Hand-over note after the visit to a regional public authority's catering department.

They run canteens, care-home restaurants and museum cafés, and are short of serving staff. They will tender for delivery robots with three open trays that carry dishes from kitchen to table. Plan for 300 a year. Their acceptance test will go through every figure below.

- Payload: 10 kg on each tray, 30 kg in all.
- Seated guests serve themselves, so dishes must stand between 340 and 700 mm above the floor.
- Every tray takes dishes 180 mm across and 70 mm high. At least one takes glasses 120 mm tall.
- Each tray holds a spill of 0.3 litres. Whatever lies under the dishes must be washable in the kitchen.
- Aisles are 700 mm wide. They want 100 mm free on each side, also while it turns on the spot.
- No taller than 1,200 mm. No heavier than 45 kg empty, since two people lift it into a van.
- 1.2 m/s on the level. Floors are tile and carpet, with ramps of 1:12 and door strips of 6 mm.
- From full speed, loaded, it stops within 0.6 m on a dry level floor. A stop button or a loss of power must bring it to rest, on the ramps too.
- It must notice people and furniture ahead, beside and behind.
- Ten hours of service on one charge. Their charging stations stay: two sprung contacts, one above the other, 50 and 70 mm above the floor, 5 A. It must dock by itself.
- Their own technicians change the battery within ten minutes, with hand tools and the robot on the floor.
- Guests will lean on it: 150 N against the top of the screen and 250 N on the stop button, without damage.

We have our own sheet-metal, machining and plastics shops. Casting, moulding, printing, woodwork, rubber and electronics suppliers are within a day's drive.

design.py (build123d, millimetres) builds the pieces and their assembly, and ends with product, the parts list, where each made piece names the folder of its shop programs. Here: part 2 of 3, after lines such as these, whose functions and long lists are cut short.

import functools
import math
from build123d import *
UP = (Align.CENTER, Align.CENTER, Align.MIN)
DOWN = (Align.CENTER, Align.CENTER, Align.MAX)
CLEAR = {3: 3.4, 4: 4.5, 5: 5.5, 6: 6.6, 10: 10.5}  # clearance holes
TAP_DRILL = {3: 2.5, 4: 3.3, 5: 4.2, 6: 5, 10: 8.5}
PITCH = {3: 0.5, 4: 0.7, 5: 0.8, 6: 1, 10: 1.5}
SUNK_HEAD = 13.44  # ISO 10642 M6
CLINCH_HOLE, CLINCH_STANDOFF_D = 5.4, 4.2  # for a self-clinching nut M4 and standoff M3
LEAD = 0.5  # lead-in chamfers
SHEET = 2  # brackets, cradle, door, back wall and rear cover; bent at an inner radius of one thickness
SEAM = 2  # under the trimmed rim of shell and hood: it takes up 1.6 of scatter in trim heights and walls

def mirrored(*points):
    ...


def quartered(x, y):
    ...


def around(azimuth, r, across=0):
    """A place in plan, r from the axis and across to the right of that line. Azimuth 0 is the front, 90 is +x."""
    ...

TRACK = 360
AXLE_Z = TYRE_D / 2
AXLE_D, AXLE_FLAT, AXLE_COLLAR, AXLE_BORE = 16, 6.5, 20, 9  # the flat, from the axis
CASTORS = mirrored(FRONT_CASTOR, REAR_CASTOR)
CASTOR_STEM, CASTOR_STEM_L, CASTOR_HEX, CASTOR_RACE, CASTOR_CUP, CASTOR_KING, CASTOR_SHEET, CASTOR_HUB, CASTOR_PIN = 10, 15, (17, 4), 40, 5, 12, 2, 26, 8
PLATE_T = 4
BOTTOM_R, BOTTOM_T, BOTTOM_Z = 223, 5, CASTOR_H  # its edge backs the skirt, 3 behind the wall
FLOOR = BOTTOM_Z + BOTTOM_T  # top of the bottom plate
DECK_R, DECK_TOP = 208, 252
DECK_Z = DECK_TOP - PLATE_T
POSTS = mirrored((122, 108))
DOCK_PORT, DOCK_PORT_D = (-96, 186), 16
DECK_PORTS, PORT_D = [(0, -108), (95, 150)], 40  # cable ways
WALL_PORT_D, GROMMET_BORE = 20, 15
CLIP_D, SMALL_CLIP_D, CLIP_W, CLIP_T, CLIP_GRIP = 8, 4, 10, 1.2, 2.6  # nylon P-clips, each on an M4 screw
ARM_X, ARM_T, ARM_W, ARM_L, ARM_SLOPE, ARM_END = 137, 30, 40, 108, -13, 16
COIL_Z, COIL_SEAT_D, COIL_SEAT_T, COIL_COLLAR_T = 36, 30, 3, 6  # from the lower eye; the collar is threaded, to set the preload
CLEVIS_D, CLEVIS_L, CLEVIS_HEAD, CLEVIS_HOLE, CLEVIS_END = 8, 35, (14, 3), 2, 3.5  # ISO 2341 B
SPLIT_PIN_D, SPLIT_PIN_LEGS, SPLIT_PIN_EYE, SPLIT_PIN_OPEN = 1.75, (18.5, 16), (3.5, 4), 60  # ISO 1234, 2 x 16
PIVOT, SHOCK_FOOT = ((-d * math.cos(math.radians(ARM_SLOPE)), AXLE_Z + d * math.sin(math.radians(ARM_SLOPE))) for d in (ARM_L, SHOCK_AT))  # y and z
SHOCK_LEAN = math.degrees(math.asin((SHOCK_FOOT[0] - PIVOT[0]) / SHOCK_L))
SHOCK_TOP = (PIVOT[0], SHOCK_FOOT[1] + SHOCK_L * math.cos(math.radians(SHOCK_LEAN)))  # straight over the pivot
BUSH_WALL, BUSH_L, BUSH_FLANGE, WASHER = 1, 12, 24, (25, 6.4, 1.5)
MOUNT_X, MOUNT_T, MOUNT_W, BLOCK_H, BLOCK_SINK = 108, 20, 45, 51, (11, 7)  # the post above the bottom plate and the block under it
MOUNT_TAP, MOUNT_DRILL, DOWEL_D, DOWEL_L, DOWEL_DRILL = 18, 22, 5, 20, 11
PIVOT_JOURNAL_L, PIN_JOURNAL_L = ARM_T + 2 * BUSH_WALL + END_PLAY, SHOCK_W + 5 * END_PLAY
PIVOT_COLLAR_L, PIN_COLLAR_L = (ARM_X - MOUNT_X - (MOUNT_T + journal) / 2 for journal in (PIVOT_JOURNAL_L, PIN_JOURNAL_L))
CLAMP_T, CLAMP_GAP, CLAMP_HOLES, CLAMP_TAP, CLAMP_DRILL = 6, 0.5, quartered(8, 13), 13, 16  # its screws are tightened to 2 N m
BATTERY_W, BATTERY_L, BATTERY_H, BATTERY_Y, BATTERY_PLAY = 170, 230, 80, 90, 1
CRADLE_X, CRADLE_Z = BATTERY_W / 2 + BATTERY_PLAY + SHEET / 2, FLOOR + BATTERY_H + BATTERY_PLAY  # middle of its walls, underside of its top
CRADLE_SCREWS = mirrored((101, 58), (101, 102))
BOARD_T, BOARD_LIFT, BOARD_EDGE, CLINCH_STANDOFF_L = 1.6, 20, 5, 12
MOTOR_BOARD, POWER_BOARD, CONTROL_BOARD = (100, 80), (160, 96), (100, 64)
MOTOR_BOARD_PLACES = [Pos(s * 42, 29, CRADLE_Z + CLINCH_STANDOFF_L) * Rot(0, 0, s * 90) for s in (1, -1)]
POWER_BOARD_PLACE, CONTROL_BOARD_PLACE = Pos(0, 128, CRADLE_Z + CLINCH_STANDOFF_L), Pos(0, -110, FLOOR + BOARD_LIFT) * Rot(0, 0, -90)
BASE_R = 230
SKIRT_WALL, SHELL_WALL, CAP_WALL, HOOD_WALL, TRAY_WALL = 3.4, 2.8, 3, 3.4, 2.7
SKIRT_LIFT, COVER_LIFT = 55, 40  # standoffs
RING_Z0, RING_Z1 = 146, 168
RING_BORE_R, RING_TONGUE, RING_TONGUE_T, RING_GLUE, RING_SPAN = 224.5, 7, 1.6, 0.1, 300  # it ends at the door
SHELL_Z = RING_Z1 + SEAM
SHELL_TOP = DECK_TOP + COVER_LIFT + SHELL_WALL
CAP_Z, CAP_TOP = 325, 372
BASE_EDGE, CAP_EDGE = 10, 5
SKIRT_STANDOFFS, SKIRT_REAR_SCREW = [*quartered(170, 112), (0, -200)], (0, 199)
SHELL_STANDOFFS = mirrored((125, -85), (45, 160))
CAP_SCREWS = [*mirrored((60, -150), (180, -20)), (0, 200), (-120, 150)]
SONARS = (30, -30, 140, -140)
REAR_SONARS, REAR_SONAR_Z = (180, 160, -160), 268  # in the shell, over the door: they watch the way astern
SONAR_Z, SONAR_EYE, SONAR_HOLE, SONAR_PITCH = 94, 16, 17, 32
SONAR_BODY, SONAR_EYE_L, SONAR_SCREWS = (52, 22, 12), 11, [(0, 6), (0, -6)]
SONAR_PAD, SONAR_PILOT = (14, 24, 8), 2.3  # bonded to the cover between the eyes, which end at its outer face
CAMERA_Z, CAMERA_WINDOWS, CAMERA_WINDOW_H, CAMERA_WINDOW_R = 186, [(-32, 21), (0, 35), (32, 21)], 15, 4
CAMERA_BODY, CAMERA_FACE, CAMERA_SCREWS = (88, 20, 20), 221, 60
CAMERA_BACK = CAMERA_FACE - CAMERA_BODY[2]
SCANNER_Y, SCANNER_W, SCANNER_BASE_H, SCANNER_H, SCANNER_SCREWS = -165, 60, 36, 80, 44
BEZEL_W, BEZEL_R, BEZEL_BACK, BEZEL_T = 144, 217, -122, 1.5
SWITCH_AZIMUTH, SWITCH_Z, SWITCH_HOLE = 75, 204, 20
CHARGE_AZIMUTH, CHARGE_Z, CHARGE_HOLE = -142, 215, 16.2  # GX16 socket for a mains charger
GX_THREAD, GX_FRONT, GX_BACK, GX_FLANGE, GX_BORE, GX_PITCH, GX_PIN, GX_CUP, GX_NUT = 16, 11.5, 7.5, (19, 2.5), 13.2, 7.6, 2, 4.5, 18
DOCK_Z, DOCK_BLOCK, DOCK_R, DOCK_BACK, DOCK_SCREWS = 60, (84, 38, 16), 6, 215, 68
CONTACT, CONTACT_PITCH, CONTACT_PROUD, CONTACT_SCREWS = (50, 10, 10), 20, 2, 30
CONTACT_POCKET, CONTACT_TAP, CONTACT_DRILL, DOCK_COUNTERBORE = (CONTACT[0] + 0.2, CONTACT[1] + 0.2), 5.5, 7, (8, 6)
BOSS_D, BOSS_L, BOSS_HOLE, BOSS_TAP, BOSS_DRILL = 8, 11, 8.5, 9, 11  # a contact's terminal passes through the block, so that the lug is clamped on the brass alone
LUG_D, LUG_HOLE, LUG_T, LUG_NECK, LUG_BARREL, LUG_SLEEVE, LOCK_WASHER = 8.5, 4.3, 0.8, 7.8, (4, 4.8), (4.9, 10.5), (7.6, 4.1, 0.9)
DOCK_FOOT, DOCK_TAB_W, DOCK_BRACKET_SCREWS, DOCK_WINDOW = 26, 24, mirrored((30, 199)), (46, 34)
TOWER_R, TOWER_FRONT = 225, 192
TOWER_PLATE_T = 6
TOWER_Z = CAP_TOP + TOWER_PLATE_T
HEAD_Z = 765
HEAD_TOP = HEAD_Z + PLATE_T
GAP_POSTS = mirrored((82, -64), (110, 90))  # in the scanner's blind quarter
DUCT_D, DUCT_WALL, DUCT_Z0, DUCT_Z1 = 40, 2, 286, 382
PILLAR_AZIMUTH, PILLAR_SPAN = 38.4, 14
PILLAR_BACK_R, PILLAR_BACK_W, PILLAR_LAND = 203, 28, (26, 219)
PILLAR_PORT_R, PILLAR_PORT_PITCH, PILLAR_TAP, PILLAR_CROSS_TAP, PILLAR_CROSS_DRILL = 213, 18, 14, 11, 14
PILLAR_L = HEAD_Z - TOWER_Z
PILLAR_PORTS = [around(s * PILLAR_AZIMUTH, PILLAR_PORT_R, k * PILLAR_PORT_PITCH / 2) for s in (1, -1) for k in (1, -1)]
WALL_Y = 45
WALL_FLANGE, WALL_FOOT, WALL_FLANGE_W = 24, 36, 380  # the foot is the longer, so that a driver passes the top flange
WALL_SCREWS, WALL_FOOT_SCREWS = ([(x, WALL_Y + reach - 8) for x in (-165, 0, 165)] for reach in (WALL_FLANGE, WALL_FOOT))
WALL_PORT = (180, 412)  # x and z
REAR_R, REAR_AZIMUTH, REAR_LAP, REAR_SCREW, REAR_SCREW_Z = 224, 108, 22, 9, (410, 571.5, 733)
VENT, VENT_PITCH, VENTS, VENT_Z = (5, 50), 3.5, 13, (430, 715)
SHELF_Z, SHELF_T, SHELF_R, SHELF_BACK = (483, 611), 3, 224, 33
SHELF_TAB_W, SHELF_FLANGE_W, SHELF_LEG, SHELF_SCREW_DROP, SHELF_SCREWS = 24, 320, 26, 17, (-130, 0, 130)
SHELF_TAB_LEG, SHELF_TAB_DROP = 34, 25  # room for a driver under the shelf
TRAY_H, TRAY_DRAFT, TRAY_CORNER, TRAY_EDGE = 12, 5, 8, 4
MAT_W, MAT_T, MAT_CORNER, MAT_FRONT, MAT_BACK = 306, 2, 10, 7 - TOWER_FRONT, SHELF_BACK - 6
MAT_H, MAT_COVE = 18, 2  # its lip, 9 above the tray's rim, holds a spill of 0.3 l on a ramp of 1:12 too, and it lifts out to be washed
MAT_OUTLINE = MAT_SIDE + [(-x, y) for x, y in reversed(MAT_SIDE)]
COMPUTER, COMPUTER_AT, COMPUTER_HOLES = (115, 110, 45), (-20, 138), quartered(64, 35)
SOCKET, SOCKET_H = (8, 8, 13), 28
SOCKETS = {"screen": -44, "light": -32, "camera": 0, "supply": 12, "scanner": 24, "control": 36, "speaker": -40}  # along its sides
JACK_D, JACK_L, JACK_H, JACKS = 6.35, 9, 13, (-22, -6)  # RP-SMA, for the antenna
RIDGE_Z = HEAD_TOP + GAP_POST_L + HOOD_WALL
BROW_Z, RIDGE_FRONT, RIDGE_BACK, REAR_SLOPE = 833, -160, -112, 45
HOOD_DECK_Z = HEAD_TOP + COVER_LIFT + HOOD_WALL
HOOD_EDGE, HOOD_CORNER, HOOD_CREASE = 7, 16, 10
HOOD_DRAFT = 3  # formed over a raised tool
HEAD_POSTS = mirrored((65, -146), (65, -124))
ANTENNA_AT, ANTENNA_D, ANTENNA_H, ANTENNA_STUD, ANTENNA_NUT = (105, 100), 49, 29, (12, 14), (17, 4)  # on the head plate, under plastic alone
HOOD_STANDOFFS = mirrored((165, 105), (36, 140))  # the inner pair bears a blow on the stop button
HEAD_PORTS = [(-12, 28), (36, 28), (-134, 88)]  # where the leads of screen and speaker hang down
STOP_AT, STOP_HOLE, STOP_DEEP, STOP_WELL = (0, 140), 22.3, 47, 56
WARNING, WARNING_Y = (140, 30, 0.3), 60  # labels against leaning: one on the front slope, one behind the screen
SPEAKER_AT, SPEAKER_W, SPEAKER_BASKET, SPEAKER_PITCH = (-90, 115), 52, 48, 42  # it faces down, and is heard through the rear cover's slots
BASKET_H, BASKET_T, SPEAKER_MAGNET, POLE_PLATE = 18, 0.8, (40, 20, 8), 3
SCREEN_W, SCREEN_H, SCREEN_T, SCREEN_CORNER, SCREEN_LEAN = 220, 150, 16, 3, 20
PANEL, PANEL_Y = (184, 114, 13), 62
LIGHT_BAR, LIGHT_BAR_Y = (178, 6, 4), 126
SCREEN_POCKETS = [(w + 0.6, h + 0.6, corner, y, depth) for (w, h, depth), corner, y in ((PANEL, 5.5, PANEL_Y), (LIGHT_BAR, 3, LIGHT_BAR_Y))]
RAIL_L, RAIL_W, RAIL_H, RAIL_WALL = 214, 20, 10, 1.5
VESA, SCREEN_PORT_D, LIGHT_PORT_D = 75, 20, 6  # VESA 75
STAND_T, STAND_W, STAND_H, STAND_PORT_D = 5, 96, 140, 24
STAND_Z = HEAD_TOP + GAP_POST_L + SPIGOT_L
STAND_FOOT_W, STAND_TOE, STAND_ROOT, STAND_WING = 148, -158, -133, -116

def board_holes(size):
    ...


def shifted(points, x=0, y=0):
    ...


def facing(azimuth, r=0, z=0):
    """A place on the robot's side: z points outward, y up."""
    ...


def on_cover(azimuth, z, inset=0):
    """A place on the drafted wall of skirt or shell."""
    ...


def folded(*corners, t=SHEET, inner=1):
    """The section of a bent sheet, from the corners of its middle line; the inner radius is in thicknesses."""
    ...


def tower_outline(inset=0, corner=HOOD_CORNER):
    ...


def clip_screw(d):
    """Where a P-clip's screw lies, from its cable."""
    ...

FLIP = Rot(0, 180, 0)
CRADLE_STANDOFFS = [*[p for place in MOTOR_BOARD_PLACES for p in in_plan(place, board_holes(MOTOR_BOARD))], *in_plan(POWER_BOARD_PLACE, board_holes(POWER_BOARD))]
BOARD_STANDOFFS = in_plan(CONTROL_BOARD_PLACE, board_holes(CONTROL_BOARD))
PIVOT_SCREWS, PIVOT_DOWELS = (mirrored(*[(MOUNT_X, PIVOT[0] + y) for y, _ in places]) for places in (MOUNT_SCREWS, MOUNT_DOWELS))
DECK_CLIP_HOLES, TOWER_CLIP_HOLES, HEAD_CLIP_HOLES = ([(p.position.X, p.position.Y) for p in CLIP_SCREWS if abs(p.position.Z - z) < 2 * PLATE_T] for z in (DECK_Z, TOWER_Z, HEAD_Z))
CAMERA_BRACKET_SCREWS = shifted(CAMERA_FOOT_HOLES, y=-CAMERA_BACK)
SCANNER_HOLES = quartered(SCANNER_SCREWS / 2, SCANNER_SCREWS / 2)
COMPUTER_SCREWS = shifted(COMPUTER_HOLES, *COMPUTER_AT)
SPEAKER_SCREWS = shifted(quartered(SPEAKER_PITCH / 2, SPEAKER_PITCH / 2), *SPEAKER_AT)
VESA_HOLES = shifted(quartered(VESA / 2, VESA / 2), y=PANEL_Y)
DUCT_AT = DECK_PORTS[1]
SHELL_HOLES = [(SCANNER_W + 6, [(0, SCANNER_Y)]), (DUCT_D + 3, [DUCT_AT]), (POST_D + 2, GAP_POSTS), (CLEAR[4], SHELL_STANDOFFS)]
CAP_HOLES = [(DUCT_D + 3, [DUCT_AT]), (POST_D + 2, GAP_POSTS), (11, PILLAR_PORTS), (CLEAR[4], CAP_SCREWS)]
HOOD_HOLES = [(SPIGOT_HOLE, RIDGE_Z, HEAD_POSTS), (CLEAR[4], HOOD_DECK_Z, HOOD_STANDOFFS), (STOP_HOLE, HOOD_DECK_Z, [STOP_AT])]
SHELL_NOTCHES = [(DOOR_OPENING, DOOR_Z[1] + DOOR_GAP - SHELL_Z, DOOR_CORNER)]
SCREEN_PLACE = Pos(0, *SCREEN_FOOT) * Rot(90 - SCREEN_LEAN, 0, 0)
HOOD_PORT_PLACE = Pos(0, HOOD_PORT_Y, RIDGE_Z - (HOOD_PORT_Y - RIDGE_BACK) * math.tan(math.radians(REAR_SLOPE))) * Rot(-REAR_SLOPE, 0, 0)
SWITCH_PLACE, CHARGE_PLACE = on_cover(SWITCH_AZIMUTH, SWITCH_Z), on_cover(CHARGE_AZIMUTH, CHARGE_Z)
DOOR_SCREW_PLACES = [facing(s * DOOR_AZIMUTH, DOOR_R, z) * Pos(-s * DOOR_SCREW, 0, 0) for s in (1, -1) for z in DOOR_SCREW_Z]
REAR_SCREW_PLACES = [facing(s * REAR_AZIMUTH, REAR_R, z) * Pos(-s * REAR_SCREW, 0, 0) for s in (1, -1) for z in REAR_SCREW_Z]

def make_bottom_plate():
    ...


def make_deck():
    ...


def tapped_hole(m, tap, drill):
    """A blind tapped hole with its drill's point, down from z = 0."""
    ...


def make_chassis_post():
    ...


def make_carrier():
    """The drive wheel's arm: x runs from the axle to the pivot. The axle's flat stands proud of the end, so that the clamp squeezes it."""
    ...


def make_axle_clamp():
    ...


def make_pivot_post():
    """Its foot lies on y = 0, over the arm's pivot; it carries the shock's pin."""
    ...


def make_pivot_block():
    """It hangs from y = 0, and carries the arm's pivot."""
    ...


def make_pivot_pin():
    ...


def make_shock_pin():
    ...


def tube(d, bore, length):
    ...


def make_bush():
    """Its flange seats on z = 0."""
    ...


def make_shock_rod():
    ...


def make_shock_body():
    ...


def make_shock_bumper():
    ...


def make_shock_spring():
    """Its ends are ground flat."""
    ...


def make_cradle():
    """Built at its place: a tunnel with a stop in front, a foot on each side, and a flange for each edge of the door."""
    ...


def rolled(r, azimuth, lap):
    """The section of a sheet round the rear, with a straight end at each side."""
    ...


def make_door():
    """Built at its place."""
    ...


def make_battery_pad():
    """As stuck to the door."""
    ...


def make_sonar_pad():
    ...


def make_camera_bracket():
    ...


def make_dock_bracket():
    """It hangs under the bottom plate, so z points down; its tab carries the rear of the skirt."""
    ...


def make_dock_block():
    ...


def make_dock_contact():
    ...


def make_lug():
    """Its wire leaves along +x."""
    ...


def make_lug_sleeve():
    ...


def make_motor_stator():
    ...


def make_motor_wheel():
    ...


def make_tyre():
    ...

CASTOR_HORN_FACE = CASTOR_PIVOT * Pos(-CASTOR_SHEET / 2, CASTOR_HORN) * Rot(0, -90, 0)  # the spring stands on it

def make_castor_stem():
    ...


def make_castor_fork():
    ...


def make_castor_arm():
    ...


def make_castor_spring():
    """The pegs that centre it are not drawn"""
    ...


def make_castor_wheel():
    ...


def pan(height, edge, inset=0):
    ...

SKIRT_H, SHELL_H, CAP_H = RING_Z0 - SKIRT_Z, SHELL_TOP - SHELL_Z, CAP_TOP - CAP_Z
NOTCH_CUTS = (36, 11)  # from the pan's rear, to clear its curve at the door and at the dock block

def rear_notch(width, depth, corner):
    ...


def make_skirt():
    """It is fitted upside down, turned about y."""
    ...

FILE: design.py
def make_base_shell():
    with BuildPart() as shell:
        add(pan(SHELL_H, BASE_EDGE))
        add(pan(SHELL_H, BASE_EDGE, SHELL_WALL), mode=Mode.SUBTRACT)
        for d, places in SHELL_HOLES:
            with Locations(*[(x, y, SHELL_H) for x, y in places]):
                Hole(d / 2, 2 * SHELL_WALL)
        with BuildSketch(facing(0, BASE_R, CAMERA_Z - SHELL_Z)):
            for x, width in CAMERA_WINDOWS:
                with Locations((x, 0)):
                    RectangleRounded(width, CAMERA_WINDOW_H, CAMERA_WINDOW_R)
        extrude(amount=-12, mode=Mode.SUBTRACT)
        extrude(rear_notch(*SHELL_NOTCHES[0]), amount=-NOTCH_CUTS[0], mode=Mode.SUBTRACT)
        for place, d in ((SWITCH_PLACE, SWITCH_HOLE), (CHARGE_PLACE, CHARGE_HOLE)):
            with Locations(Pos(0, 0, -SHELL_Z) * place):
                Cylinder(d / 2, 12, mode=Mode.SUBTRACT)
        with Locations(*[facing(a, BASE_R, REAR_SONAR_Z - SHELL_Z) for a in REAR_SONARS]), GridLocations(SONAR_PITCH, 0, 2, 1):
            Cylinder(SONAR_HOLE / 2, 20, mode=Mode.SUBTRACT)
    return shell.part


def make_cap():
    with BuildPart() as cap:
        add(pan(CAP_H, CAP_EDGE))
        add(pan(CAP_H, CAP_EDGE, CAP_WALL), mode=Mode.SUBTRACT)
        for d, places in CAP_HOLES:
            with Locations(*[(x, y, CAP_H) for x, y in places]):
                Hole(d / 2, 2 * CAP_WALL)
    return cap.part


def ring_section():
    """Radius and height, about the ring's middle: a rubbing rail with a tongue behind each cover's rim."""
    half, tongue = (RING_Z1 - RING_Z0) / 2 - RING_GLUE, RING_BORE_R + RING_TONGUE_T
    upper = [(BASE_R, half), (tongue, half), (tongue, half + RING_TONGUE), (RING_BORE_R, half + RING_TONGUE)]
    return [(r, -z) for r, z in reversed(upper)] + upper


def make_waist_ring():
    with BuildPart() as ring:
        with BuildSketch(Plane.XZ.rotated((0, 0, 270 - RING_SPAN / 2))):
            Polygon(*ring_section(), align=None)
        revolve(axis=Axis.Z, revolution_arc=RING_SPAN)
    return ring.part


def make_scanner_bezel():
    with BuildPart() as bezel:
        with BuildSketch() as outline:
            Circle(BEZEL_R)
            with Locations((0, BEZEL_BACK)):
                Rectangle(BEZEL_W, BEZEL_R, align=(Align.CENTER, Align.MAX), mode=Mode.INTERSECT)
            fillet(outline.vertices(), 8)
            with Locations((0, SCANNER_Y)):
                Circle(SCANNER_W / 2 + 0.5, mode=Mode.SUBTRACT)
        extrude(amount=BEZEL_T)
    return bezel.part


def make_duct():
    return tube(DUCT_D, DUCT_D - 2 * DUCT_WALL, DUCT_Z1 - DUCT_Z0)


# Tower


def make_tower_plate():
    with BuildPart() as plate:
        extrude(tower_outline(), amount=TOWER_PLATE_T)
        for d, places in ((DUCT_D + 0.4, [DUCT_AT]), (CLEAR[5], PILLAR_PORTS), (4, CAP_SCREWS + WALL_FOOT_SCREWS + COMPUTER_SCREWS + TOWER_CLIP_HOLES)):
            with Locations(*places):
                Hole(d / 2)
        with Locations(*[(x, y, TOWER_PLATE_T) for x, y in GAP_POSTS]):
            CounterSinkHole(CLEAR[6] / 2, SUNK_HEAD / 2, counter_sink_angle=90)
    return plate.part


def make_head_plate():
    with BuildPart() as plate:
        extrude(tower_outline(HOOD_WALL + 1.2), amount=PLATE_T)
        for d, places in ((STOP_WELL, [STOP_AT]), (SPEAKER_W, [SPEAKER_AT]), (WALL_PORT_D, HEAD_PORTS), (ANTENNA_STUD[0] + 0.5, [ANTENNA_AT]), (CLEAR[6], HEAD_POSTS), (CLEAR[5], PILLAR_PORTS),
                          (CLEAR[4], WALL_SCREWS), (4, HOOD_STANDOFFS + HEAD_CLIP_HOLES), (3, SPEAKER_SCREWS)):
            with Locations(*places):
                Hole(d / 2)
    return plate.part


def make_pillar():
    """An extrusion with two screw ports, about the tower's axis; its face looks to -y."""
    right, left = around(PILLAR_SPAN / 2, TOWER_R), around(-PILLAR_SPAN / 2, TOWER_R)
    land, back = (PILLAR_LAND[0], -PILLAR_LAND[1]), (PILLAR_BACK_W / 2, -PILLAR_BACK_R)
    ports = mirrored((PILLAR_PORT_PITCH / 2, -PILLAR_PORT_R))
    with BuildPart() as pillar:
        with BuildSketch():
            with BuildLine():
                ThreePointArc(left, (0, -TOWER_R), right)
                Polyline(right, land, back, (-back[0], back[1]), (-land[0], land[1]), left)
            make_face()
            with Locations(*ports):
                Circle(TAP_DRILL[5] / 2, mode=Mode.SUBTRACT)
        extrude(amount=PILLAR_L)
        with Locations(*[(x, y, z) for x, y in ports for z in (PILLAR_TAP / 2, PILLAR_L - PILLAR_TAP / 2)]):
            Cylinder(5 / 2, PILLAR_TAP, mode=Mode.SUBTRACT)
        with Locations(*[facing(180, -PILLAR_BACK_R, z - SHELF_TAB_DROP - TOWER_Z) for z in SHELF_Z]):
            add(tapped_hole(5, PILLAR_CROSS_TAP, PILLAR_CROSS_DRILL), mode=Mode.SUBTRACT)
    return pillar.part


def make_back_wall():
    """Built at its height in the tower, as is the rear cover."""
    y, r, a = WALL_Y + SHEET / 2, REAR_R - 1.5 * SHEET, math.radians(REAR_AZIMUTH)
    corner, end = (r + y * math.cos(a)) / math.sin(a), around(REAR_AZIMUTH, r)
    low, high, relief = TOWER_Z + SHEET / 2, HEAD_Z - SHEET / 2, 2.5 * SHEET
    with BuildPart() as wall:
        with BuildSketch(Plane.XY.offset(TOWER_Z + relief)):
            add(folded((-end[0], end[1]), (-corner, y), (corner, y), end))
        extrude(amount=PILLAR_L - 2 * relief)
        with BuildSketch(Plane.YZ):
            add(folded((WALL_Y + WALL_FOOT, low), (y, low), (y, high), (WALL_Y + WALL_FLANGE, high)))
        extrude(amount=WALL_FLANGE_W / 2, both=True)
        with Locations(*[(x, y, low) for x, y in WALL_FOOT_SCREWS]):
            Cylinder(CLEAR[4] / 2, SHEET, mode=Mode.SUBTRACT)
        with Locations(*[(x, y, high) for x, y in WALL_SCREWS], *[place * Pos(0, 0, -1.5 * SHEET) for place in REAR_SCREW_PLACES]):
            Cylinder(CLINCH_HOLE / 2, SHEET, mode=Mode.SUBTRACT)
        with BuildSketch(facing(0, -WALL_Y)):
            with Locations(*[(x, z - SHELF_SCREW_DROP) for x in SHELF_SCREWS for z in SHELF_Z]):
                Circle(CLEAR[4] / 2)
            with Locations(WALL_PORT):
                Circle(WALL_PORT_D / 2)
        extrude(amount=-SHEET, mode=Mode.SUBTRACT)
    return wall.part


def make_rear_cover():
    with BuildPart() as cover:
        with BuildSketch(Plane.XY.offset(TOWER_Z + 0.5)):
            add(rolled(REAR_R, REAR_AZIMUTH, REAR_LAP))
        extrude(amount=PILLAR_L - 1)
        with Locations(*REAR_SCREW_PLACES):
            Cylinder(CLEAR[4] / 2, 3 * SHEET, mode=Mode.SUBTRACT)
        with BuildSketch(*[facing(180 + (k - (VENTS - 1) / 2) * VENT_PITCH, REAR_R, z) for k in range(VENTS) for z in VENT_Z]):
            SlotOverall(VENT[1], VENT[0], rotation=90)
        extrude(amount=2 * SHEET, both=True, mode=Mode.SUBTRACT)
    return cover.part


def shelf_outline(notch_r, corner):
    """The tower's outline as far back as the wall, notched round the pillars."""
    notch = [(PILLAR_BACK_W / 2 + 5, notch_r), (PILLAR_LAND[0] + 8, TOWER_R + 5)]
    with BuildSketch() as outline:
        Circle(SHELF_R)
        with Locations((0, SHELF_BACK)):
            Rectangle(2 * TOWER_R, SHELF_BACK + TOWER_FRONT - (TOWER_R - SHELF_R), align=(Align.CENTER, Align.MAX), mode=Mode.INTERSECT)
        for s in (1, -1):
            Polygon(*[around(s * PILLAR_AZIMUTH, r, k * u) for k in (1, -1) for u, r in notch[::-k]][::-1], align=None, mode=Mode.SUBTRACT)
        fillet([v for v in outline.vertices() if abs(v.Y) > 1], corner)
    return outline.sketch


def make_shelf():
    """Its top lies on z = 0; two tabs meet the pillars and a flange the back wall."""
    root, mid = PILLAR_BACK_R - 3 * SHELF_T, -SHELF_T / 2
    with BuildPart() as shelf:
        extrude(shelf_outline(root, 5), amount=-SHELF_T)
        tabs = [(s * PILLAR_AZIMUTH, root, PILLAR_BACK_R, SHELF_TAB_W, SHELF_TAB_LEG, SHELF_TAB_DROP, [0], CLEAR[5]) for s in (1, -1)]
        for azimuth, start, face, width, leg, drop, holes, d in (*tabs, (180, SHELF_BACK, WALL_Y, SHELF_FLANGE_W, SHELF_LEG, SHELF_SCREW_DROP, SHELF_SCREWS, CLINCH_HOLE)):
            with BuildSketch(facing(azimuth - 90)):
                add(folded((start - 1, mid), (face + mid, mid), (face + mid, -leg), t=SHELF_T))
            extrude(amount=width / 2, both=True)
            with Locations(*[facing(azimuth, face + mid, -drop) * Pos(x, 0) for x in holes]):
                Cylinder(d / 2, SHELF_T, mode=Mode.SUBTRACT)
    return shelf.part


@functools.cache
def tray_body(inset=0):
    with BuildPart() as body:
        with BuildSketch(Plane.XY.offset(TRAY_H)):
            add(shelf_outline(PILLAR_BACK_R - 2, TRAY_CORNER))
            if inset:
                offset(amount=-inset)
        extrude(amount=inset - TRAY_H, taper=TRAY_DRAFT)
        fillet(body.edges().group_by(Axis.Z)[0], TRAY_EDGE - inset)
    return body.part


def make_tray():
    with BuildPart() as tray:
        add(tray_body())
        add(tray_body(TRAY_WALL), mode=Mode.SUBTRACT)
    return tray.part


def mat_body(inset=0):
    with BuildPart() as body:
        with BuildSketch(Plane.XY.offset(inset)) as outline:
            Polygon(*MAT_OUTLINE, align=None)
            fillet(outline.vertices(), MAT_CORNER)
            if inset:
                offset(amount=-inset)
        extrude(amount=MAT_H - inset)
        fillet(body.edges().group_by(Axis.Z)[0], MAT_COVE + MAT_T - inset)
    return body.part


def make_mat():
    with BuildPart() as mat:
        add(mat_body())
        add(mat_body(MAT_T), mode=Mode.SUBTRACT)
    return mat.part


@functools.cache
def hood_body(inset=0):
    """Built at its height in the tower."""
    valley = RIDGE_BACK + (RIDGE_Z - HOOD_DECK_Z) / math.tan(math.radians(REAR_SLOPE))
    rise = (RIDGE_Z - BROW_Z) / (RIDGE_FRONT + TOWER_FRONT)
    far, sky = TOWER_R + 20, RIDGE_Z + 20
    with BuildPart() as body:
        with BuildSketch(Plane.XY.offset(HEAD_Z + SEAM)):
            add(tower_outline(inset))
        extrude(amount=RIDGE_Z + 10 - HEAD_Z, taper=HOOD_DRAFT)
        with BuildSketch(Plane.YZ) as roof:
            Polygon((-TOWER_FRONT - 20, BROW_Z - 20 * rise), (RIDGE_FRONT, RIDGE_Z), (RIDGE_BACK, RIDGE_Z), (valley, HOOD_DECK_Z), (far, HOOD_DECK_Z), (far, sky), (-TOWER_FRONT - 20, sky), align=None)
            fillet([v for v in roof.vertices() if RIDGE_FRONT - 1 < v.X < valley + 1], HOOD_CREASE)
            if inset:
                offset(amount=inset)
        extrude(amount=far, both=True, mode=Mode.SUBTRACT)
        fillet(body.edges(Select.NEW), HOOD_EDGE - inset)
    return body.part


def make_hood():
    with BuildPart() as hood:
        add(hood_body())
        add(hood_body(HOOD_WALL), mode=Mode.SUBTRACT)
        for d, z, places in HOOD_HOLES:
            with Locations(*[(x, y, z) for x, y in places]):
                Hole(d / 2, 2 * HOOD_WALL)
        with Locations(HOOD_PORT_PLACE):
            Hole(WALL_PORT_D / 2, 2 * HOOD_WALL)
    return hood.part


# Screen


def make_screen_stand():
    """Built at its place on the head posts: an upright, and a foot whose wings reach back beside it."""
    tip = (SCREEN_PLACE * Pos(0, STAND_H, -STAND_T / 2)).position
    low = STAND_Z + STAND_T / 2
    heel = tip.Y - (tip.Z - low) * math.tan(math.radians(SCREEN_LEAN))
    with BuildPart() as stand:
        with BuildSketch(Plane.YZ):
            add(folded((STAND_TOE, low), (heel, low), (tip.Y, tip.Z), t=STAND_T, inner=1.5))
        extrude(amount=STAND_W / 2, both=True)
        fillet(stand.edges().filter_by(lambda e: abs(e.length - STAND_T) < 0.01).group_by(Axis.Y)[-1], 4)
        with BuildSketch(Plane.XY.offset(STAND_Z)) as foot:
            with Locations((0, STAND_TOE)):
                Rectangle(STAND_FOOT_W, STAND_WING - STAND_TOE, align=(Align.CENTER, Align.MIN))
            with Locations((0, STAND_ROOT)):
                Rectangle(STAND_W + 2 * STAND_T, STAND_WING - STAND_ROOT, align=(Align.CENTER, Align.MIN), mode=Mode.SUBTRACT)
            fillet(foot.vertices(), 4)
            with Locations(*HEAD_POSTS):
                Circle(CLEAR[6] / 2, mode=Mode.SUBTRACT)
        extrude(amount=STAND_T)
        with BuildSketch(SCREEN_PLACE):
            with Locations(*VESA_HOLES):
                Circle(CLEAR[4] / 2)
            with Locations((0, PANEL_Y)):  # the leads leave by the housing's holes, well clear of the metal
                Circle(STAND_PORT_D / 2)
            with Locations((0, STAND_H)):
                SlotOverall(2 * (STAND_H - LIGHT_BAR_Y) + STAND_PORT_D, STAND_PORT_D, rotation=90)
        extrude(amount=-STAND_T, mode=Mode.SUBTRACT)
    return stand.part


def make_screen_housing():
    with BuildPart() as housing:
        with BuildSketch():
            RectangleRounded(SCREEN_W, SCREEN_H, SCREEN_CORNER, align=(Align.CENTER, Align.MIN))
        extrude(amount=SCREEN_T)
        for width, height, corner, y, depth in SCREEN_POCKETS:
            with BuildSketch(Plane.XY.offset(SCREEN_T)):
                with Locations((0, y)):
                    RectangleRounded(width, height, corner)
            extrude(amount=-depth, mode=Mode.SUBTRACT)
        for d, places in ((CLEAR[4], VESA_HOLES), (SCREEN_PORT_D, [(0, PANEL_Y)]), (LIGHT_PORT_D, [(0, LIGHT_BAR_Y)])):
            with Locations(*places):
                Hole(d / 2)
    return housing.part


def make_screen_rail():
    """A channel that guards the screen's top edge, in the screen's coordinates."""
    with BuildPart() as rail:
        with Locations((0, SCREEN_H + RAIL_WALL, SCREEN_T / 2)):
            Box(RAIL_L, RAIL_H, RAIL_W, align=(Align.CENTER, Align.MAX, Align.CENTER))
        with Locations((0, SCREEN_H, SCREEN_T / 2)):
            Box(RAIL_L, RAIL_H, RAIL_W - 2 * RAIL_WALL, align=(Align.CENTER, Align.MAX, Align.CENTER), mode=Mode.SUBTRACT)
    return rail.part


# Boards


def bare_board(size):
    with BuildPart() as board:
        with BuildSketch():
            RectangleRounded(*size, 3)
            with Locations(*board_holes(size)):
                Circle(3.2 / 2, mode=Mode.SUBTRACT)
        extrude(amount=BOARD_T)
    return board.part


def make_motor_board():
    return bare_board(MOTOR_BOARD)


def make_power_board():
    return bare_board(POWER_BOARD)


def make_control_board():
    return bare_board(CONTROL_BOARD)


# Bought units


def cased(size, corner, m=0, holes=(), depth=6):
    """A case with round corners on z = 0, with tapped holes in its underside."""
    with BuildPart() as case:
        with BuildSketch():
            RectangleRounded(*size[:2], corner)
        extrude(amount=size[2])
        if holes:
            with Locations(*holes):
                Cylinder(m / 2, depth, align=UP, mode=Mode.SUBTRACT)
    return case.part


def make_battery():
    with BuildPart() as battery:
        Box(BATTERY_W, BATTERY_L, BATTERY_H, align=UP)
        fillet(battery.edges(), 4)
    return battery.part


def make_sonar():
    with BuildPart() as sonar:
        add(cased(SONAR_BODY, 3))
        with Locations(*SONAR_SCREWS):
            Hole(3.2 / 2)
        with Locations((0, 0, SONAR_BODY[2])), GridLocations(SONAR_PITCH, 0, 2, 1):
            Cylinder(SONAR_EYE / 2, SONAR_EYE_L, align=UP)
    return sonar.part


def make_camera():
    with BuildPart() as camera:
        add(cased(CAMERA_BODY, 4, 3, mirrored((CAMERA_SCREWS / 2, 0))))
        with Locations(*[(x, 0, CAMERA_BODY[2]) for x, width in CAMERA_WINDOWS]):  # lenses and projector
            Cylinder(5, 1, align=UP)
    return camera.part


def make_scanner():
    with BuildPart() as scanner:
        add(cased((SCANNER_W, SCANNER_W, SCANNER_BASE_H), 5, 3, SCANNER_HOLES))
        with Locations((0, 0, SCANNER_BASE_H)):
            Cylinder(SCANNER_W / 2 - 0.5, 10, align=UP)
            Cone(SCANNER_W / 2 - 1, SCANNER_W / 2 - 5, SCANNER_H - SCANNER_BASE_H, align=UP)
        fillet(scanner.edges().group_by(Axis.Z)[-1], 3)
    return scanner.part


def make_computer():
    with BuildPart() as computer:
        add(cased(COMPUTER, 5))
        with Locations((0, 0, COMPUTER[2])), GridLocations(8, 0, 13, 1):  # cooling fins
            Box(4, COMPUTER[1], 7, align=DOWN, mode=Mode.SUBTRACT)
        with Locations(*[((COMPUTER[0] - SOCKET[0]) / (-2 if name == "speaker" else 2), y, SOCKET_H) for name, y in SOCKETS.items()]):
            Box(*SOCKET, mode=Mode.SUBTRACT)
        with Locations(*[Pos(COMPUTER[0] / 2, y, JACK_H) * Rot(0, 90, 0) for y in JACKS]):
            Cylinder(JACK_D / 2, JACK_L, align=UP)
        Box(COMPUTER[0] + 24, COMPUTER[1] - 20, SHEET, align=UP)
        with Locations(*COMPUTER_HOLES):
            Hole(CLEAR[4] / 2)
    return computer.part


def make_antenna():
    """Its leads leave through the stud."""
    with BuildPart() as antenna:
        Cone(ANTENNA_D / 2, ANTENNA_D / 2 - 2, ANTENNA_H, align=UP)
        fillet(antenna.edges().group_by(Axis.Z)[-1], 8)
        Cylinder(ANTENNA_STUD[0] / 2, ANTENNA_STUD[1], align=DOWN)
        chamfer(antenna.edges().sort_by(Axis.Z)[0], LEAD)
        Cylinder(ANTENNA_STUD[0] / 2 - 2, ANTENNA_STUD[1], align=DOWN, mode=Mode.SUBTRACT)
    return antenna.part


def make_touch_panel():
    return cased(PANEL, 6, 4, shifted(VESA_HOLES, y=-PANEL_Y), 7)


def make_light_bar():
    return cased(LIGHT_BAR, 2.9)


def make_warning_label():
    return cased(WARNING, 3)


def make_speaker_frame():
    mouth, foot, (magnet_d, magnet_bore, magnet_t) = SPEAKER_BASKET / 2 - 1.5, SPEAKER_BASKET / 2 - 2, SPEAKER_MAGNET
    with BuildPart() as frame:
        with BuildSketch(Plane.XZ):  # basket
            Polygon((0, -BASKET_H), (foot, -BASKET_H), (mouth + 0.9, 0), (mouth + 0.9, BASKET_T), (mouth, BASKET_T), (foot - 0.9, BASKET_T - BASKET_H), (0, BASKET_T - BASKET_H), align=None)
        revolve(axis=Axis.Z)
        with PolarLocations((mouth + foot) / 2, 4), Locations((0, 0, -0.48 * BASKET_H)):  # windows behind the cone
            Box(12, 0.42 * SPEAKER_BASKET, BASKET_H / 2, mode=Mode.SUBTRACT)
        with BuildSketch():
            with BuildSketch(mode=Mode.PRIVATE) as ears:
                Circle(SPEAKER_W / 2)
                with GridLocations(SPEAKER_PITCH, SPEAKER_PITCH, 2, 2):
                    Circle(CLEAR[3])
            make_hull(ears.sketch.edges())
            Circle(mouth, mode=Mode.SUBTRACT)
            with GridLocations(SPEAKER_PITCH, SPEAKER_PITCH, 2, 2):
                Circle(CLEAR[3] / 2, mode=Mode.SUBTRACT)
        extrude(amount=BASKET_T)
        with Locations((0, 0, -BASKET_H), (0, 0, -BASKET_H - POLE_PLATE - magnet_t)):
            Cylinder(magnet_d / 2 - 1, POLE_PLATE, align=DOWN)
        with Locations((0, 0, -BASKET_H)):  # pole
            Cylinder(magnet_bore / 2 - 2, 2 * POLE_PLATE + magnet_t, align=DOWN)
    return frame.part


def make_speaker_magnet():
    d, bore, t = SPEAKER_MAGNET
    with BuildPart() as magnet:
        with Locations((0, 0, -BASKET_H - POLE_PLATE - t)):
            add(tube(d, bore, t))
        chamfer(magnet.edges().filter_by(GeomType.CIRCLE), LEAD)
    return magnet.part


def make_speaker_cone():
    edge, cap, low, roll = SPEAKER_BASKET / 2 - 2, SPEAKER_MAGNET[1] / 2 - 1.4, 2.5 - BASKET_H, 0.08 * SPEAKER_W
    skins = (BASKET_T, BASKET_T + 0.4)
    with BuildPart() as cone:
        with BuildSketch(Plane.XZ):  # edge, roll, cone and dust cap
            with BuildLine():
                for z in skins:
                    Line((edge + 2, z), (edge, z))
                    ThreePointArc((edge, z), (edge - roll / 2, z + 0.35 * roll), (edge - roll, z))
                    Line((edge - roll, z), (cap, low + z))
                    ThreePointArc((cap, low + z), (cap / 2, low + z + 0.26 * cap), (0, low + z + 0.35 * cap))
                Line(*[(edge + 2, z) for z in skins])
                Line(*[(0, low + z + 0.35 * cap) for z in skins])
            make_face()
        revolve(axis=Axis.Z)
        with BuildSketch(Plane.XY.offset(BASKET_T)):  # card ring
            Circle(SPEAKER_W / 2 - 0.5)
            Circle(edge + 1, mode=Mode.SUBTRACT)
        extrude(amount=1.2)
    return cone.part


def make_speaker_terminals():
    root, outward = 0.9 - SPEAKER_MAGNET[0] / 2, (Align.CENTER, Align.MAX, Align.MAX)
    with BuildPart() as terminals:
        with Locations((0, root, -BASKET_H)):
            Box(10, 2.8, 1, align=outward)
        with Locations((0, root, -BASKET_H - 1)), GridLocations(6, 0, 2, 1):
            Box(2.4, SPEAKER_BASKET / 2 - 0.8 + root, 0.5, align=outward)
    return terminals.part


def make_switch_body():
    r = SWITCH_HOLE / 2 - 0.15
    with BuildPart() as body:
        Cylinder(11.5, 2, align=UP)
        fillet(body.edges().group_by(Axis.Z)[-1], 1)
        Cylinder(r, 14, align=DOWN)
        with BuildSketch(Plane.YZ):  # sprung wings behind the wall
            for s in (1, -1):
                Polygon(*[(s * u, z) for u, z in ((r - 1, -SHELL_WALL - 0.1), (r - 1, -13), (r - 0.2, -13), (r + 0.7, -SHELL_WALL - 0.1))][::s], align=None)
        extrude(amount=2.5, both=True)
        Sphere(8.5, mode=Mode.SUBTRACT)
        with Locations((0, 3.5, -14), (0, -3.5, -14)):  # terminals
            Box(4.8, 0.8, 8, align=DOWN)
    return body.part


def make_switch_rocker():
    with BuildPart() as rocker:
        with Locations(Rot(10, 0, 0)):
            Sphere(8.3)
            with Locations((0, 0, -4)):
                Box(20, 20, 8, align=DOWN, mode=Mode.SUBTRACT)
            for s, side in ((1, Align.MIN), (-1, Align.MAX)):
                with Locations(Pos(0, 0, 1.8) * Rot(s * 10, 0, 0)):
                    Box(25, 25, 16, align=(Align.CENTER, side, Align.MIN), mode=Mode.SUBTRACT)
    return rocker.part


def make_charge_shell():
    """Its flange lies behind the wall, on z = 0."""
    with BuildPart() as shell:
        Cylinder(GX_THREAD / 2, GX_BACK, align=DOWN)
        Cylinder(GX_FLANGE[0] / 2, GX_FLANGE[1], align=DOWN)
        Cylinder(GX_THREAD / 2, GX_FRONT, align=UP)
        chamfer(shell.faces().sort_by(Axis.Z)[-1].edges(), 0.4)
        Hole(GX_BORE / 2)
        with Locations((0, GX_BORE / 2, 0)):  # the slot for the plug's key
            Box(2.2, 1.2, GX_FRONT + 1, align=UP, mode=Mode.SUBTRACT)
    return shell.part

def make_charge_insert():
    with BuildPart() as insert:
        with Locations((0, 0, -GX_BACK)):
            Cylinder(GX_BORE / 2 - 0.03, GX_BACK + 1, align=UP)
        with PolarLocations(GX_PITCH / 2, 3, 30):
            Hole(GX_PIN / 2 + 0.03)
    return insert.part


def make_charge_pins():
    with BuildPart() as pins:
        with Locations((0, 0, -GX_BACK - GX_CUP)), PolarLocations(GX_PITCH / 2, 3, 30):
            Cylinder(GX_PIN / 2, GX_CUP + GX_BACK + GX_FRONT - 2, align=UP)
            Cylinder(0.32 * GX_PIN, GX_CUP - 0.5, align=UP, mode=Mode.SUBTRACT)  # solder cups
        chamfer(pins.faces().group_by(Axis.Z)[-1].edges(), 0.2 * GX_PIN)
    return pins.part


def make_charge_nut():
    """Drawn up against a panel of 2."""
    with BuildPart() as nut:
        with BuildSketch(Plane.XY.offset(2)):
            RegularPolygon(GX_NUT / 2, 6, major_radius=False)
            Circle(GX_THREAD / 2 + 0.04, mode=Mode.SUBTRACT)
        extrude(amount=2)
    return nut.part


def make_stop_body():
    with BuildPart() as body:
        Cylinder(14.75, 11, align=UP)
        fillet(body.edges().group_by(Axis.Z)[-1], 1.2)
        Cylinder(11, 13, align=DOWN)
        with Locations((0, 0, 5)):
            Cylinder(9.15, 6, align=UP, mode=Mode.SUBTRACT)
    return body.part


def make_stop_head():
    with BuildPart() as head:
        with Locations((0, 0, 20)):
            Cylinder(15, 19, align=UP)
            fillet(head.edges().group_by(Axis.Z)[-1], 9.5)
            fillet(head.edges().group_by(Axis.Z)[0], 1.5)
            Cylinder(9, 9.8, align=DOWN)
    return head.part


def make_stop_nut():
    """Drawn up against a panel of 2."""
    with BuildPart() as nut:
        with Locations((0, 0, -8)):
            add(tube(29, 22, 6))
        with PolarLocations(14.5, 12):
            Hole(1.45)
    return nut.part


def make_stop_contacts():
    with BuildPart() as contacts:
        with BuildSketch(Plane.XY.offset(-13)):
            RectangleRounded(29.5, 29.5, 2)
        extrude(amount=-6)
        with Locations((0, 0, -STOP_DEEP)), GridLocations(10, 0, 2, 1):
            Box(9.7, 38, STOP_DEEP - 19, align=UP)
        with Locations((0, 0, 8 - STOP_DEEP)), GridLocations(10, 38, 2, 2):  # the wires go in at the blocks' ends
            Box(4.5, 12, 4.5, mode=Mode.SUBTRACT)
    return contacts.part


def make_grommet():
    with BuildPart() as grommet:
        with Locations((0, 0, 2), (0, 0, -SHEET)):
            Cylinder(WALL_PORT_D / 2 + 2.5, 2, align=DOWN)
        fillet(grommet.edges(), 0.8)
        Cylinder(WALL_PORT_D / 2, SHEET, align=DOWN)
        Hole(GROMMET_BORE / 2)
        fillet(grommet.edges(Select.LAST).filter_by(GeomType.CIRCLE), 0.4)
    return grommet.part


def make_bushing(hole, panel):
    """A flange, and a slit sleeve whose barbs catch under the plate."""
    r, under = hole / 2 - 0.1, -panel - 0.1
    with BuildPart() as bushing:
        with BuildSketch(Plane.XZ):
            Polygon((r - 1, 1.5), (r - 1, under - 4), (r - 0.3, under - 4), (r + 0.6, under), (r, under), (r, 0), (r + 2, 0), (r + 2, 1.5), align=None)
        revolve(axis=Axis.Z)
        with PolarLocations(r, 6):
            Box(4, 1.5, panel + 5, align=DOWN, mode=Mode.SUBTRACT)
    return bushing.part


def make_clip(d):
    """A band round a cable that runs along y, with two legs that lie on z = 0."""
    r, bend, end, upper = (d + CLIP_T) / 2, 1 + CLIP_T / 2, d / 2 + 13, CLIP_GRIP - CLIP_T / 2
    fall = math.degrees(math.asin((d / 2 + CLIP_T - upper - bend) / (r + bend)))
    knee = (r + bend) * math.cos(math.radians(fall))
    with BuildPart() as clip:
        with BuildLine(Plane.XZ) as middle:
            Line((end, CLIP_T / 2), (0, CLIP_T / 2))
            CenterArc((0, d / 2 + CLIP_T), r, -90, -270 - fall)
            CenterArc((knee, upper + bend), bend, 180 - fall, 90 + fall)
            Line((knee, upper), (end, upper))
        with BuildSketch(Plane((end, 0, CLIP_T / 2), (0, 1, 0), (-1, 0, 0))):
            Rectangle(CLIP_W, CLIP_T)
        sweep(path=middle.line)
        with Locations(clip_screw(d)):
            Hole(2.2)
        fillet(clip.edges().filter_by(Axis.Z).group_by(Axis.X)[-1], 0.4 * CLIP_W)
    return clip.part


# Fasteners: a screw bears on z = 0 and points to -z


def make_screw(kind, m, length):
    head, key = {"socket": {4: 7, 5: 8.5, 6: 10}, "button": {3: 5.7, 4: 7.6, 5: 9.5, 6: 10.5}, "sunk": {6: SUNK_HEAD}}[kind][m], {3: 2, 4: 2.5, 5: 3, 6: 4}[m]
    top = {"socket": m, "button": 0.55 * m, "sunk": 0}[kind]
    with BuildPart() as screw:
        with BuildSketch(Plane.XZ):
            with BuildLine():
                shank = [(0, top), (0, -length), (0.4 * m, -length), (m / 2, 0.1 * m - length)]
                if kind == "socket":
                    Polyline(*shank, (m / 2, 0), (head / 2, 0), (head / 2, 0.9 * m), (0.45 * head, m), close=True)
                elif kind == "sunk":
                    Polyline(*shank, (m / 2, (m - head) / 2), (head / 2, 0), close=True)
                else:
                    Polyline((0.65 * key, top), *shank, (m / 2, 0), (head / 2, 0), (head / 2, 0.15 * top))
                    RadiusArc((head / 2, 0.15 * top), (0.65 * key, top), -0.6 * head)
            make_face()
        revolve(axis=Axis.Z)
        with BuildSketch(Plane.XY.offset(top)):
            RegularPolygon(key / 2, 6, major_radius=False)
        extrude(amount=-0.4 * m, mode=Mode.SUBTRACT)
    return screw.part


def make_tapping_screw(d, length):
    with BuildPart() as screw:
        with BuildSketch(Plane.XZ):
            Polygon((0, 2.4), (0, -length), (0.1 * d, -length), (d / 2, 0.8 * d - length), (d / 2, 0), (2.75, 0), (2.75, 1.4), (1.8, 2.4), align=None)
        revolve(axis=Axis.Z)
        with Locations((0, 0, 2.4)), PolarLocations(0, 2, angular_range=180):  # cross recess
            Box(3, 0.6, 1.5, align=DOWN, mode=Mode.SUBTRACT)
    return screw.part


def make_dowel():
    with BuildPart() as dowel:
        Cylinder(DOWEL_D / 2, DOWEL_L, align=UP)
        chamfer(dowel.edges().filter_by(GeomType.CIRCLE), LEAD)
    return dowel.part


def make_clevis_pin():
    with BuildPart() as pin:
        Cylinder(CLEVIS_D / 2, CLEVIS_L, align=DOWN)
        Cylinder(CLEVIS_HEAD[0] / 2, CLEVIS_HEAD[1], align=UP)
        rims = pin.edges().filter_by(GeomType.CIRCLE).sort_by(Axis.Z)
        chamfer([rims[0], rims[-1]], 1)
        with Locations(Pos(0, 0, CLEVIS_END - CLEVIS_L) * Rot(90, 0, 0)):
            Cylinder(CLEVIS_HOLE / 2, 2 * CLEVIS_D, mode=Mode.SUBTRACT)
    return pin.part


def make_split_pin():
    """Its eye stands on z = 0; the legs pass through the clevis pin and are bent apart."""
    gap, turn = 0.01 * SPLIT_PIN_D, math.radians(SPLIT_PIN_OPEN)
    r, h = (SPLIT_PIN_EYE[0] - SPLIT_PIN_D) / 2 + gap, SPLIT_PIN_EYE[1] - SPLIT_PIN_EYE[0] / 2
    neck = (h * h + gap * gap - r * r) / (2 * (r - gap))
    x, z = (neck + gap) * r / (neck + r), neck * h / (neck + r)
    with BuildPart() as pin:
        for s, length in zip((1, -1), SPLIT_PIN_LEGS):
            with BuildSketch() as section:  # half-round wire
                Circle(SPLIT_PIN_D / 2)
                with Locations((s * (gap - SPLIT_PIN_D), 0)):
                    Rectangle(2 * SPLIT_PIN_D, 2 * SPLIT_PIN_D, mode=Mode.SUBTRACT)
            knee, tail = (s * (gap + SPLIT_PIN_D * (1 - math.cos(turn))), -CLEVIS_D - SPLIT_PIN_D * math.sin(turn)), length - CLEVIS_D - SPLIT_PIN_D * turn
            with BuildLine(Plane.XZ) as leg:
                Line((s * gap, 0), (s * gap, -CLEVIS_D))
                TangentArc((s * gap, -CLEVIS_D), knee, tangent=(0, -1))
                Line(knee, (knee[0] + s * tail * math.sin(turn), knee[1] - tail * math.cos(turn)))
            sweep(section.sketch, path=leg.line)
        with BuildLine(Plane.XZ) as eye:
            foot = TangentArc((-gap, 0), (-x, z), tangent=(0, 1))
            loop = TangentArc((-x, z), (x, z), tangent=foot % 1)
            TangentArc((x, z), (gap, 0), tangent=loop % 1)
        sweep(section.sketch, path=eye.line)
    return pin.part


def make_nut(m, flats, height):
    with BuildPart() as nut:
        with BuildSketch():
            RegularPolygon(flats / 2, 6, major_radius=False)
            Circle(m / 2, mode=Mode.SUBTRACT)
        extrude(amount=height)
    return nut.part


def make_clinch_nut():
    with BuildPart() as nut:
        Cylinder(7.9 / 2, 2, align=UP)
        Cylinder(CLINCH_HOLE / 2, 0.9, align=DOWN)
        Hole(4 / 2)
    return nut.part


def make_standoff(m, length):
    """Male-female: its stud points to -z."""
    flats, undercut = {3: 5.5, 4: 7}[m], 1.5 * PITCH[m]
    with BuildPart() as standoff:
        Cylinder(0.59 * flats, length, align=UP)
        chamfer(standoff.edges().filter_by(GeomType.CIRCLE), 0.08 * flats)
        with BuildSketch():
            RegularPolygon(flats / 2, 6, major_radius=False, rotation=30)
        extrude(amount=length, mode=Mode.INTERSECT)
        with Locations((0, 0, length)):
            Cylinder(m / 2, 2 * m, align=DOWN, mode=Mode.SUBTRACT)
        Cylinder(m / 2 - 0.65 * PITCH[m], undercut, align=DOWN)
        with Locations((0, 0, -undercut)):
            Cylinder(m / 2, 2 * m - undercut, align=DOWN)
        chamfer(standoff.edges().group_by(Axis.Z)[0], 0.6 * PITCH[m])
    return standoff.part


def at(points, z, flip=False):
    return [Pos(x, y, z) * Rot(0, 180 * flip, 0) for x, y in points]


def pinned(s, x, centre):
    """A place on a pin through y and z, x from the middle on side s: its z points outboard."""
    return Pos(0, centre[0], 0) * facing(s * 90, x, centre[1])


SIDES = (1, -1)
CARRIERS = [facing(s * 90, ARM_X, AXLE_Z) * Rot(0, 0, 90 + s * (90 - ARM_SLOPE)) for s in SIDES]
WHEELS = [c * Pos(0, 0, TRACK / 2 - ARM_X) for c in CARRIERS]
CLAMPS = [c * Pos(-AXLE_FLAT, 0) * Rot(0, -90, 0) for c in CARRIERS]
PIVOT_PINS, SHOCK_PINS = ([pinned(s, MOUNT_X + MOUNT_T / 2, centre) for s in SIDES] for centre in (PIVOT, SHOCK_TOP))
SHOCKS = [Pos(s * ARM_X, *SHOCK_FOOT) * Rot(SHOCK_LEAN, 0, 0) for s in SIDES]
CLEVIS_PINS = [pinned(s, ARM_X + ARM_T / 2, SHOCK_FOOT) for s in SIDES]
BUSHES = [p * Pos(0, 0, PIVOT_COLLAR_L + PIVOT_JOURNAL_L / 2) * side * Pos(0, 0, ARM_T / 2) for p in PIVOT_PINS for side in (FLIP, Pos())]  # at the collar, at the washer
WASHERS = [*[p * Pos(0, 0, PIVOT_COLLAR_L + PIVOT_JOURNAL_L) for p in PIVOT_PINS], *[p * Pos(0, 0, PIN_COLLAR_L + PIN_JOURNAL_L) for p in SHOCK_PINS]]
CASTOR_PLACES = [Pos(x, y, BOTTOM_Z) * Rot(0, 0, 90) for x, y in CASTORS]
SONAR_PADS = [*[on_cover(a, SONAR_Z, SKIRT_WALL + 0.1) for a in SONARS], *[on_cover(a, REAR_SONAR_Z, SHELL_WALL + 0.1) for a in REAR_SONARS]]
SONAR_PLACES = [p * Pos(0, 0, -SONAR_PAD[2] - SONAR_BODY[2]) for p in SONAR_PADS]
CAMERA_PLACE = facing(0, CAMERA_BACK, CAMERA_Z)
DOCK_PLACE, CHARGE_SEAT = facing(180, DOCK_BACK, DOCK_Z), CHARGE_PLACE * Pos(0, 0, -SHELL_WALL - 0.2)
CONTACTS = [DOCK_PLACE * Pos(0, s * CONTACT_PITCH / 2, DOCK_BLOCK[2] + CONTACT_PROUD - CONTACT[2]) for s in SIDES]
LUGS = [c * Pos(0, 0, -BOSS_L) * Rot(180, 0, 0) for c in CONTACTS]
STOP_PLACE, SPEAKER_PLACE = Pos(*STOP_AT, HOOD_DECK_Z), Pos(*SPEAKER_AT, HEAD_TOP + BASKET_T) * FLIP
WARNING_PLACES = [Pos(0, (RIDGE_FRONT - TOWER_FRONT) / 2, (RIDGE_Z + BROW_Z) / 2) * Rot(math.degrees(math.atan2(RIDGE_Z - BROW_Z, RIDGE_FRONT + TOWER_FRONT)), 0, 0),
                  Pos(0, WARNING_Y, HOOD_DECK_Z) * Rot(0, 0, 180)]

if __name__ == "__main__":
    m6x16, m5x16, m4x6, m4x8, m3x6 = make_screw("socket", 6, 16), make_screw("socket", 5, 16), make_screw("button", 4, 6), make_screw("button", 4, 8), make_screw("button", 3, 6)
    m6x16_button, m6x16_sunk, m5x12, m4x12, m3x12 = make_screw("button", 6, 16), make_screw("sunk", 6, 16), make_screw("button", 5, 12), make_screw("button", 4, 12), make_screw("button", 3, 12)
    m4x10, m3x8, clinch_nut = make_screw("button", 4, 10), make_screw("button", 3, 8), make_clinch_nut()
    assembly = Compound(children=[
        Pos(0, 0, BOTTOM_Z) * make_bottom_plate(),  # Bottom plate-1
        *(at(POSTS, FLOOR) * make_chassis_post()),  # Chassis post
        *(at(POSTS, BOTTOM_Z, True) + at(POSTS + PIVOT_SCREWS, DECK_TOP)) * m6x16,  # Chassis post screw
        Pos(0, 0, DECK_Z) * make_deck(),  # Deck-1
        *(at(DECK_PORTS, DECK_TOP) * make_bushing(PORT_D, PLATE_T)),  # Deck bushing
        Pos(*DOCK_PORT, FLOOR) * make_bushing(DOCK_PORT_D, BOTTOM_T),  # Dock bushing-1
        *[pinned(s, MOUNT_X, (PIVOT[0], FLOOR)) for s in SIDES] * make_pivot_post(),  # Pivot post
        *[pinned(s, MOUNT_X, (PIVOT[0], BOTTOM_Z)) for s in SIDES] * make_pivot_block(),  # Pivot block
        *(at(PIVOT_DOWELS, BOTTOM_Z + (BOTTOM_T - DOWEL_L) / 2) * make_dowel()),  # Dowel
        *(at(PIVOT_SCREWS, BOTTOM_Z - BLOCK_H + BLOCK_SINK[1], True) * make_screw("socket", 6, 65)),  # Block screw
        *(PIVOT_PINS * make_pivot_pin()),  # Pivot pin
        *(BUSHES * make_bush()),  # Bush
        *(WASHERS * tube(*WASHER)),  # Pivot washer
        *[p * Pos(0, 0, WASHER[2]) for p in WASHERS] * make_screw("button", 6, 12),  # Pivot screw
        *(SHOCK_PINS * make_shock_pin()),  # Shock pin
        *(SHOCKS * make_shock_body()),  # Shock body
        *(SHOCKS * make_shock_rod()),  # Shock rod
        *[p * Pos(0, 0, COIL_Z) for p in SHOCKS] * make_shock_bumper(),  # Shock bumper
        *[p * Pos(0, 0, COIL_Z) for p in SHOCKS] * make_shock_spring(),  # Shock spring
        *(CLEVIS_PINS * make_clevis_pin()),  # Clevis pin
        *[p * Pos(0, CLEVIS_D / 2, CLEVIS_END - CLEVIS_L) * Rot(-90, 0, 0) for p in CLEVIS_PINS] * make_split_pin(),  # Split pin
        *(CARRIERS * make_carrier()),  # Carrier
        *(CLAMPS * make_axle_clamp()),  # Axle clamp
        *[c * p for c in CLAMPS for p in at(CLAMP_HOLES, CLAMP_T)] * m5x16,  # Clamp screw
        *(WHEELS * make_motor_stator()),  # Motor stator
        *(WHEELS * make_motor_wheel()),  # Motor wheel
        *(WHEELS * make_tyre()),  # Tyre
        *(CASTOR_PLACES * make_castor_stem()),  # Castor stem
        *(CASTOR_PLACES * make_castor_fork()),  # Castor fork
        *(CASTOR_PLACES * make_castor_arm()),  # Castor arm
        *[p * CASTOR_HORN_FACE for p in CASTOR_PLACES] * make_castor_spring(),  # Castor spring
        *(CASTOR_PLACES * make_castor_wheel()),  # Castor wheel
        *(at(CASTORS, FLOOR) * make_nut(CASTOR_STEM, 16, 8.4)),  # Castor nut
        Pos() * make_cradle(),  # Cradle-1
        *(at(CRADLE_STANDOFFS, CRADLE_Z) * tube(CLINCH_STANDOFF_D, 3, CLINCH_STANDOFF_L)),  # Cradle standoff
        *[p * Pos(0, 0, -2 * SHEET) * FLIP for p in DOOR_SCREW_PLACES] * clinch_nut,  # Door nut
        Pos(0, BATTERY_Y, FLOOR) * make_battery(),  # Battery-1
        Pos() * make_door(),  # Door-1
        Pos(0, 0, FLOOR + BATTERY_H / 2) * make_battery_pad(),  # Battery pad-1
        *(DOOR_SCREW_PLACES * m4x8),  # Door screw
        *(at(BOARD_STANDOFFS, FLOOR) * make_standoff(3, BOARD_LIFT)),  # Board standoff
        *(MOTOR_BOARD_PLACES * make_motor_board()),  # Motor board
        POWER_BOARD_PLACE * make_power_board(),  # Power board-1
        CONTROL_BOARD_PLACE * make_control_board(),  # Control board-1
        *(at(CRADLE_STANDOFFS, CRADLE_Z + CLINCH_STANDOFF_L + BOARD_T) + at(BOARD_STANDOFFS, FLOOR + BOARD_LIFT + BOARD_T)) * m3x6,  # Board screw
        Pos(0, DOCK_BACK, BOTTOM_Z) * Rot(180, 0, 0) * make_dock_bracket(),  # Dock bracket-1
        Pos(0, -CAMERA_BACK, DECK_Z) * FLIP * make_camera_bracket(),  # Camera bracket-1
        *(at(CRADLE_SCREWS, FLOOR + SHEET) + at(DOCK_BRACKET_SCREWS, BOTTOM_Z - SHEET, True) + at(CAMERA_BRACKET_SCREWS, DECK_Z - SHEET, True)) * m4x6,  # Bracket screw
        *(SONAR_PADS * make_sonar_pad()),  # Sonar pad
        *(SONAR_PLACES * make_sonar()),  # Ultrasonic module
        *[p * q for p in SONAR_PLACES for q in at(SONAR_SCREWS, 0, True)] * make_tapping_screw(2.9, 19),  # Sonar screw
        CAMERA_PLACE * make_camera(),  # Depth camera-1
        *[CAMERA_PLACE * Pos(s * CAMERA_SCREWS / 2, 0, -SHEET) * FLIP for s in SIDES] * m3x6,  # Sensor screw
        Pos(0, SCANNER_Y, DECK_TOP) * make_scanner(),  # Laser scanner-1
        *(at(shifted(SCANNER_HOLES, y=SCANNER_Y), DECK_Z, True) * m3x8),  # Scanner screw
        *([DOCK_PLACE * p for p in at(mirrored((DOCK_SCREWS / 2, 0)), -SHEET, True)] + at([SKIRT_REAR_SCREW], BOTTOM_Z - SKIRT_LIFT + SHEET)) * clinch_nut,  # Dock nut
        DOCK_PLACE * make_dock_block(),  # Dock block-1
        *(CONTACTS * make_dock_contact()),  # Dock contact
        *(LUGS * make_lug()),  # Ring terminal
        *(LUGS * make_lug_sleeve()),  # Ring terminal sleeve
        *[p * Pos(0, 0, LUG_T) for p in LUGS] * tube(*LOCK_WASHER),  # Spring lock washer
        *[p * Pos(0, 0, LUG_T + LOCK_WASHER[2]) for p in LUGS] * m4x8,  # Terminal screw
        *[DOCK_PLACE * p for p in at(quartered(CONTACT_SCREWS / 2, CONTACT_PITCH / 2), 0, True)] * m3x12,  # Contact screw
        *[DOCK_PLACE * p for p in at(mirrored((DOCK_SCREWS / 2, 0)), DOCK_BLOCK[2] - DOCK_COUNTERBORE[1])] * make_screw("socket", 4, 16),  # Dock screw
        *(at(SKIRT_STANDOFFS, BOTTOM_Z, True) * make_standoff(4, SKIRT_LIFT)),  # Skirt standoff
        Pos(0, 0, RING_Z0) * FLIP * make_skirt(),  # Skirt-1
        Pos(0, 0, (RING_Z0 + RING_Z1) / 2) * make_waist_ring(),  # Waist ring-1
        *(at(SHELL_STANDOFFS, DECK_TOP) + at(HOOD_STANDOFFS, HEAD_TOP)) * make_standoff(4, COVER_LIFT),  # Cover standoff
        Pos(0, 0, SHELL_Z) * make_base_shell(),  # Base shell-1
        Pos(0, 0, SHELL_TOP) * make_scanner_bezel(),  # Scanner bezel-1
        SWITCH_PLACE * make_switch_body(),  # Power switch body-1
        SWITCH_PLACE * make_switch_rocker(),  # Power switch rocker-1
        CHARGE_SEAT * make_charge_shell(),  # Charge socket shell-1
        CHARGE_SEAT * make_charge_insert(),  # Charge socket insert-1
        CHARGE_SEAT * make_charge_pins(),  # Charge socket pins-1
        CHARGE_PLACE * Pos(0, 0, -2) * make_charge_nut(),  # Charge socket nut-1
        Pos(0, 0, CAP_Z) * make_cap(),  # Cap-1
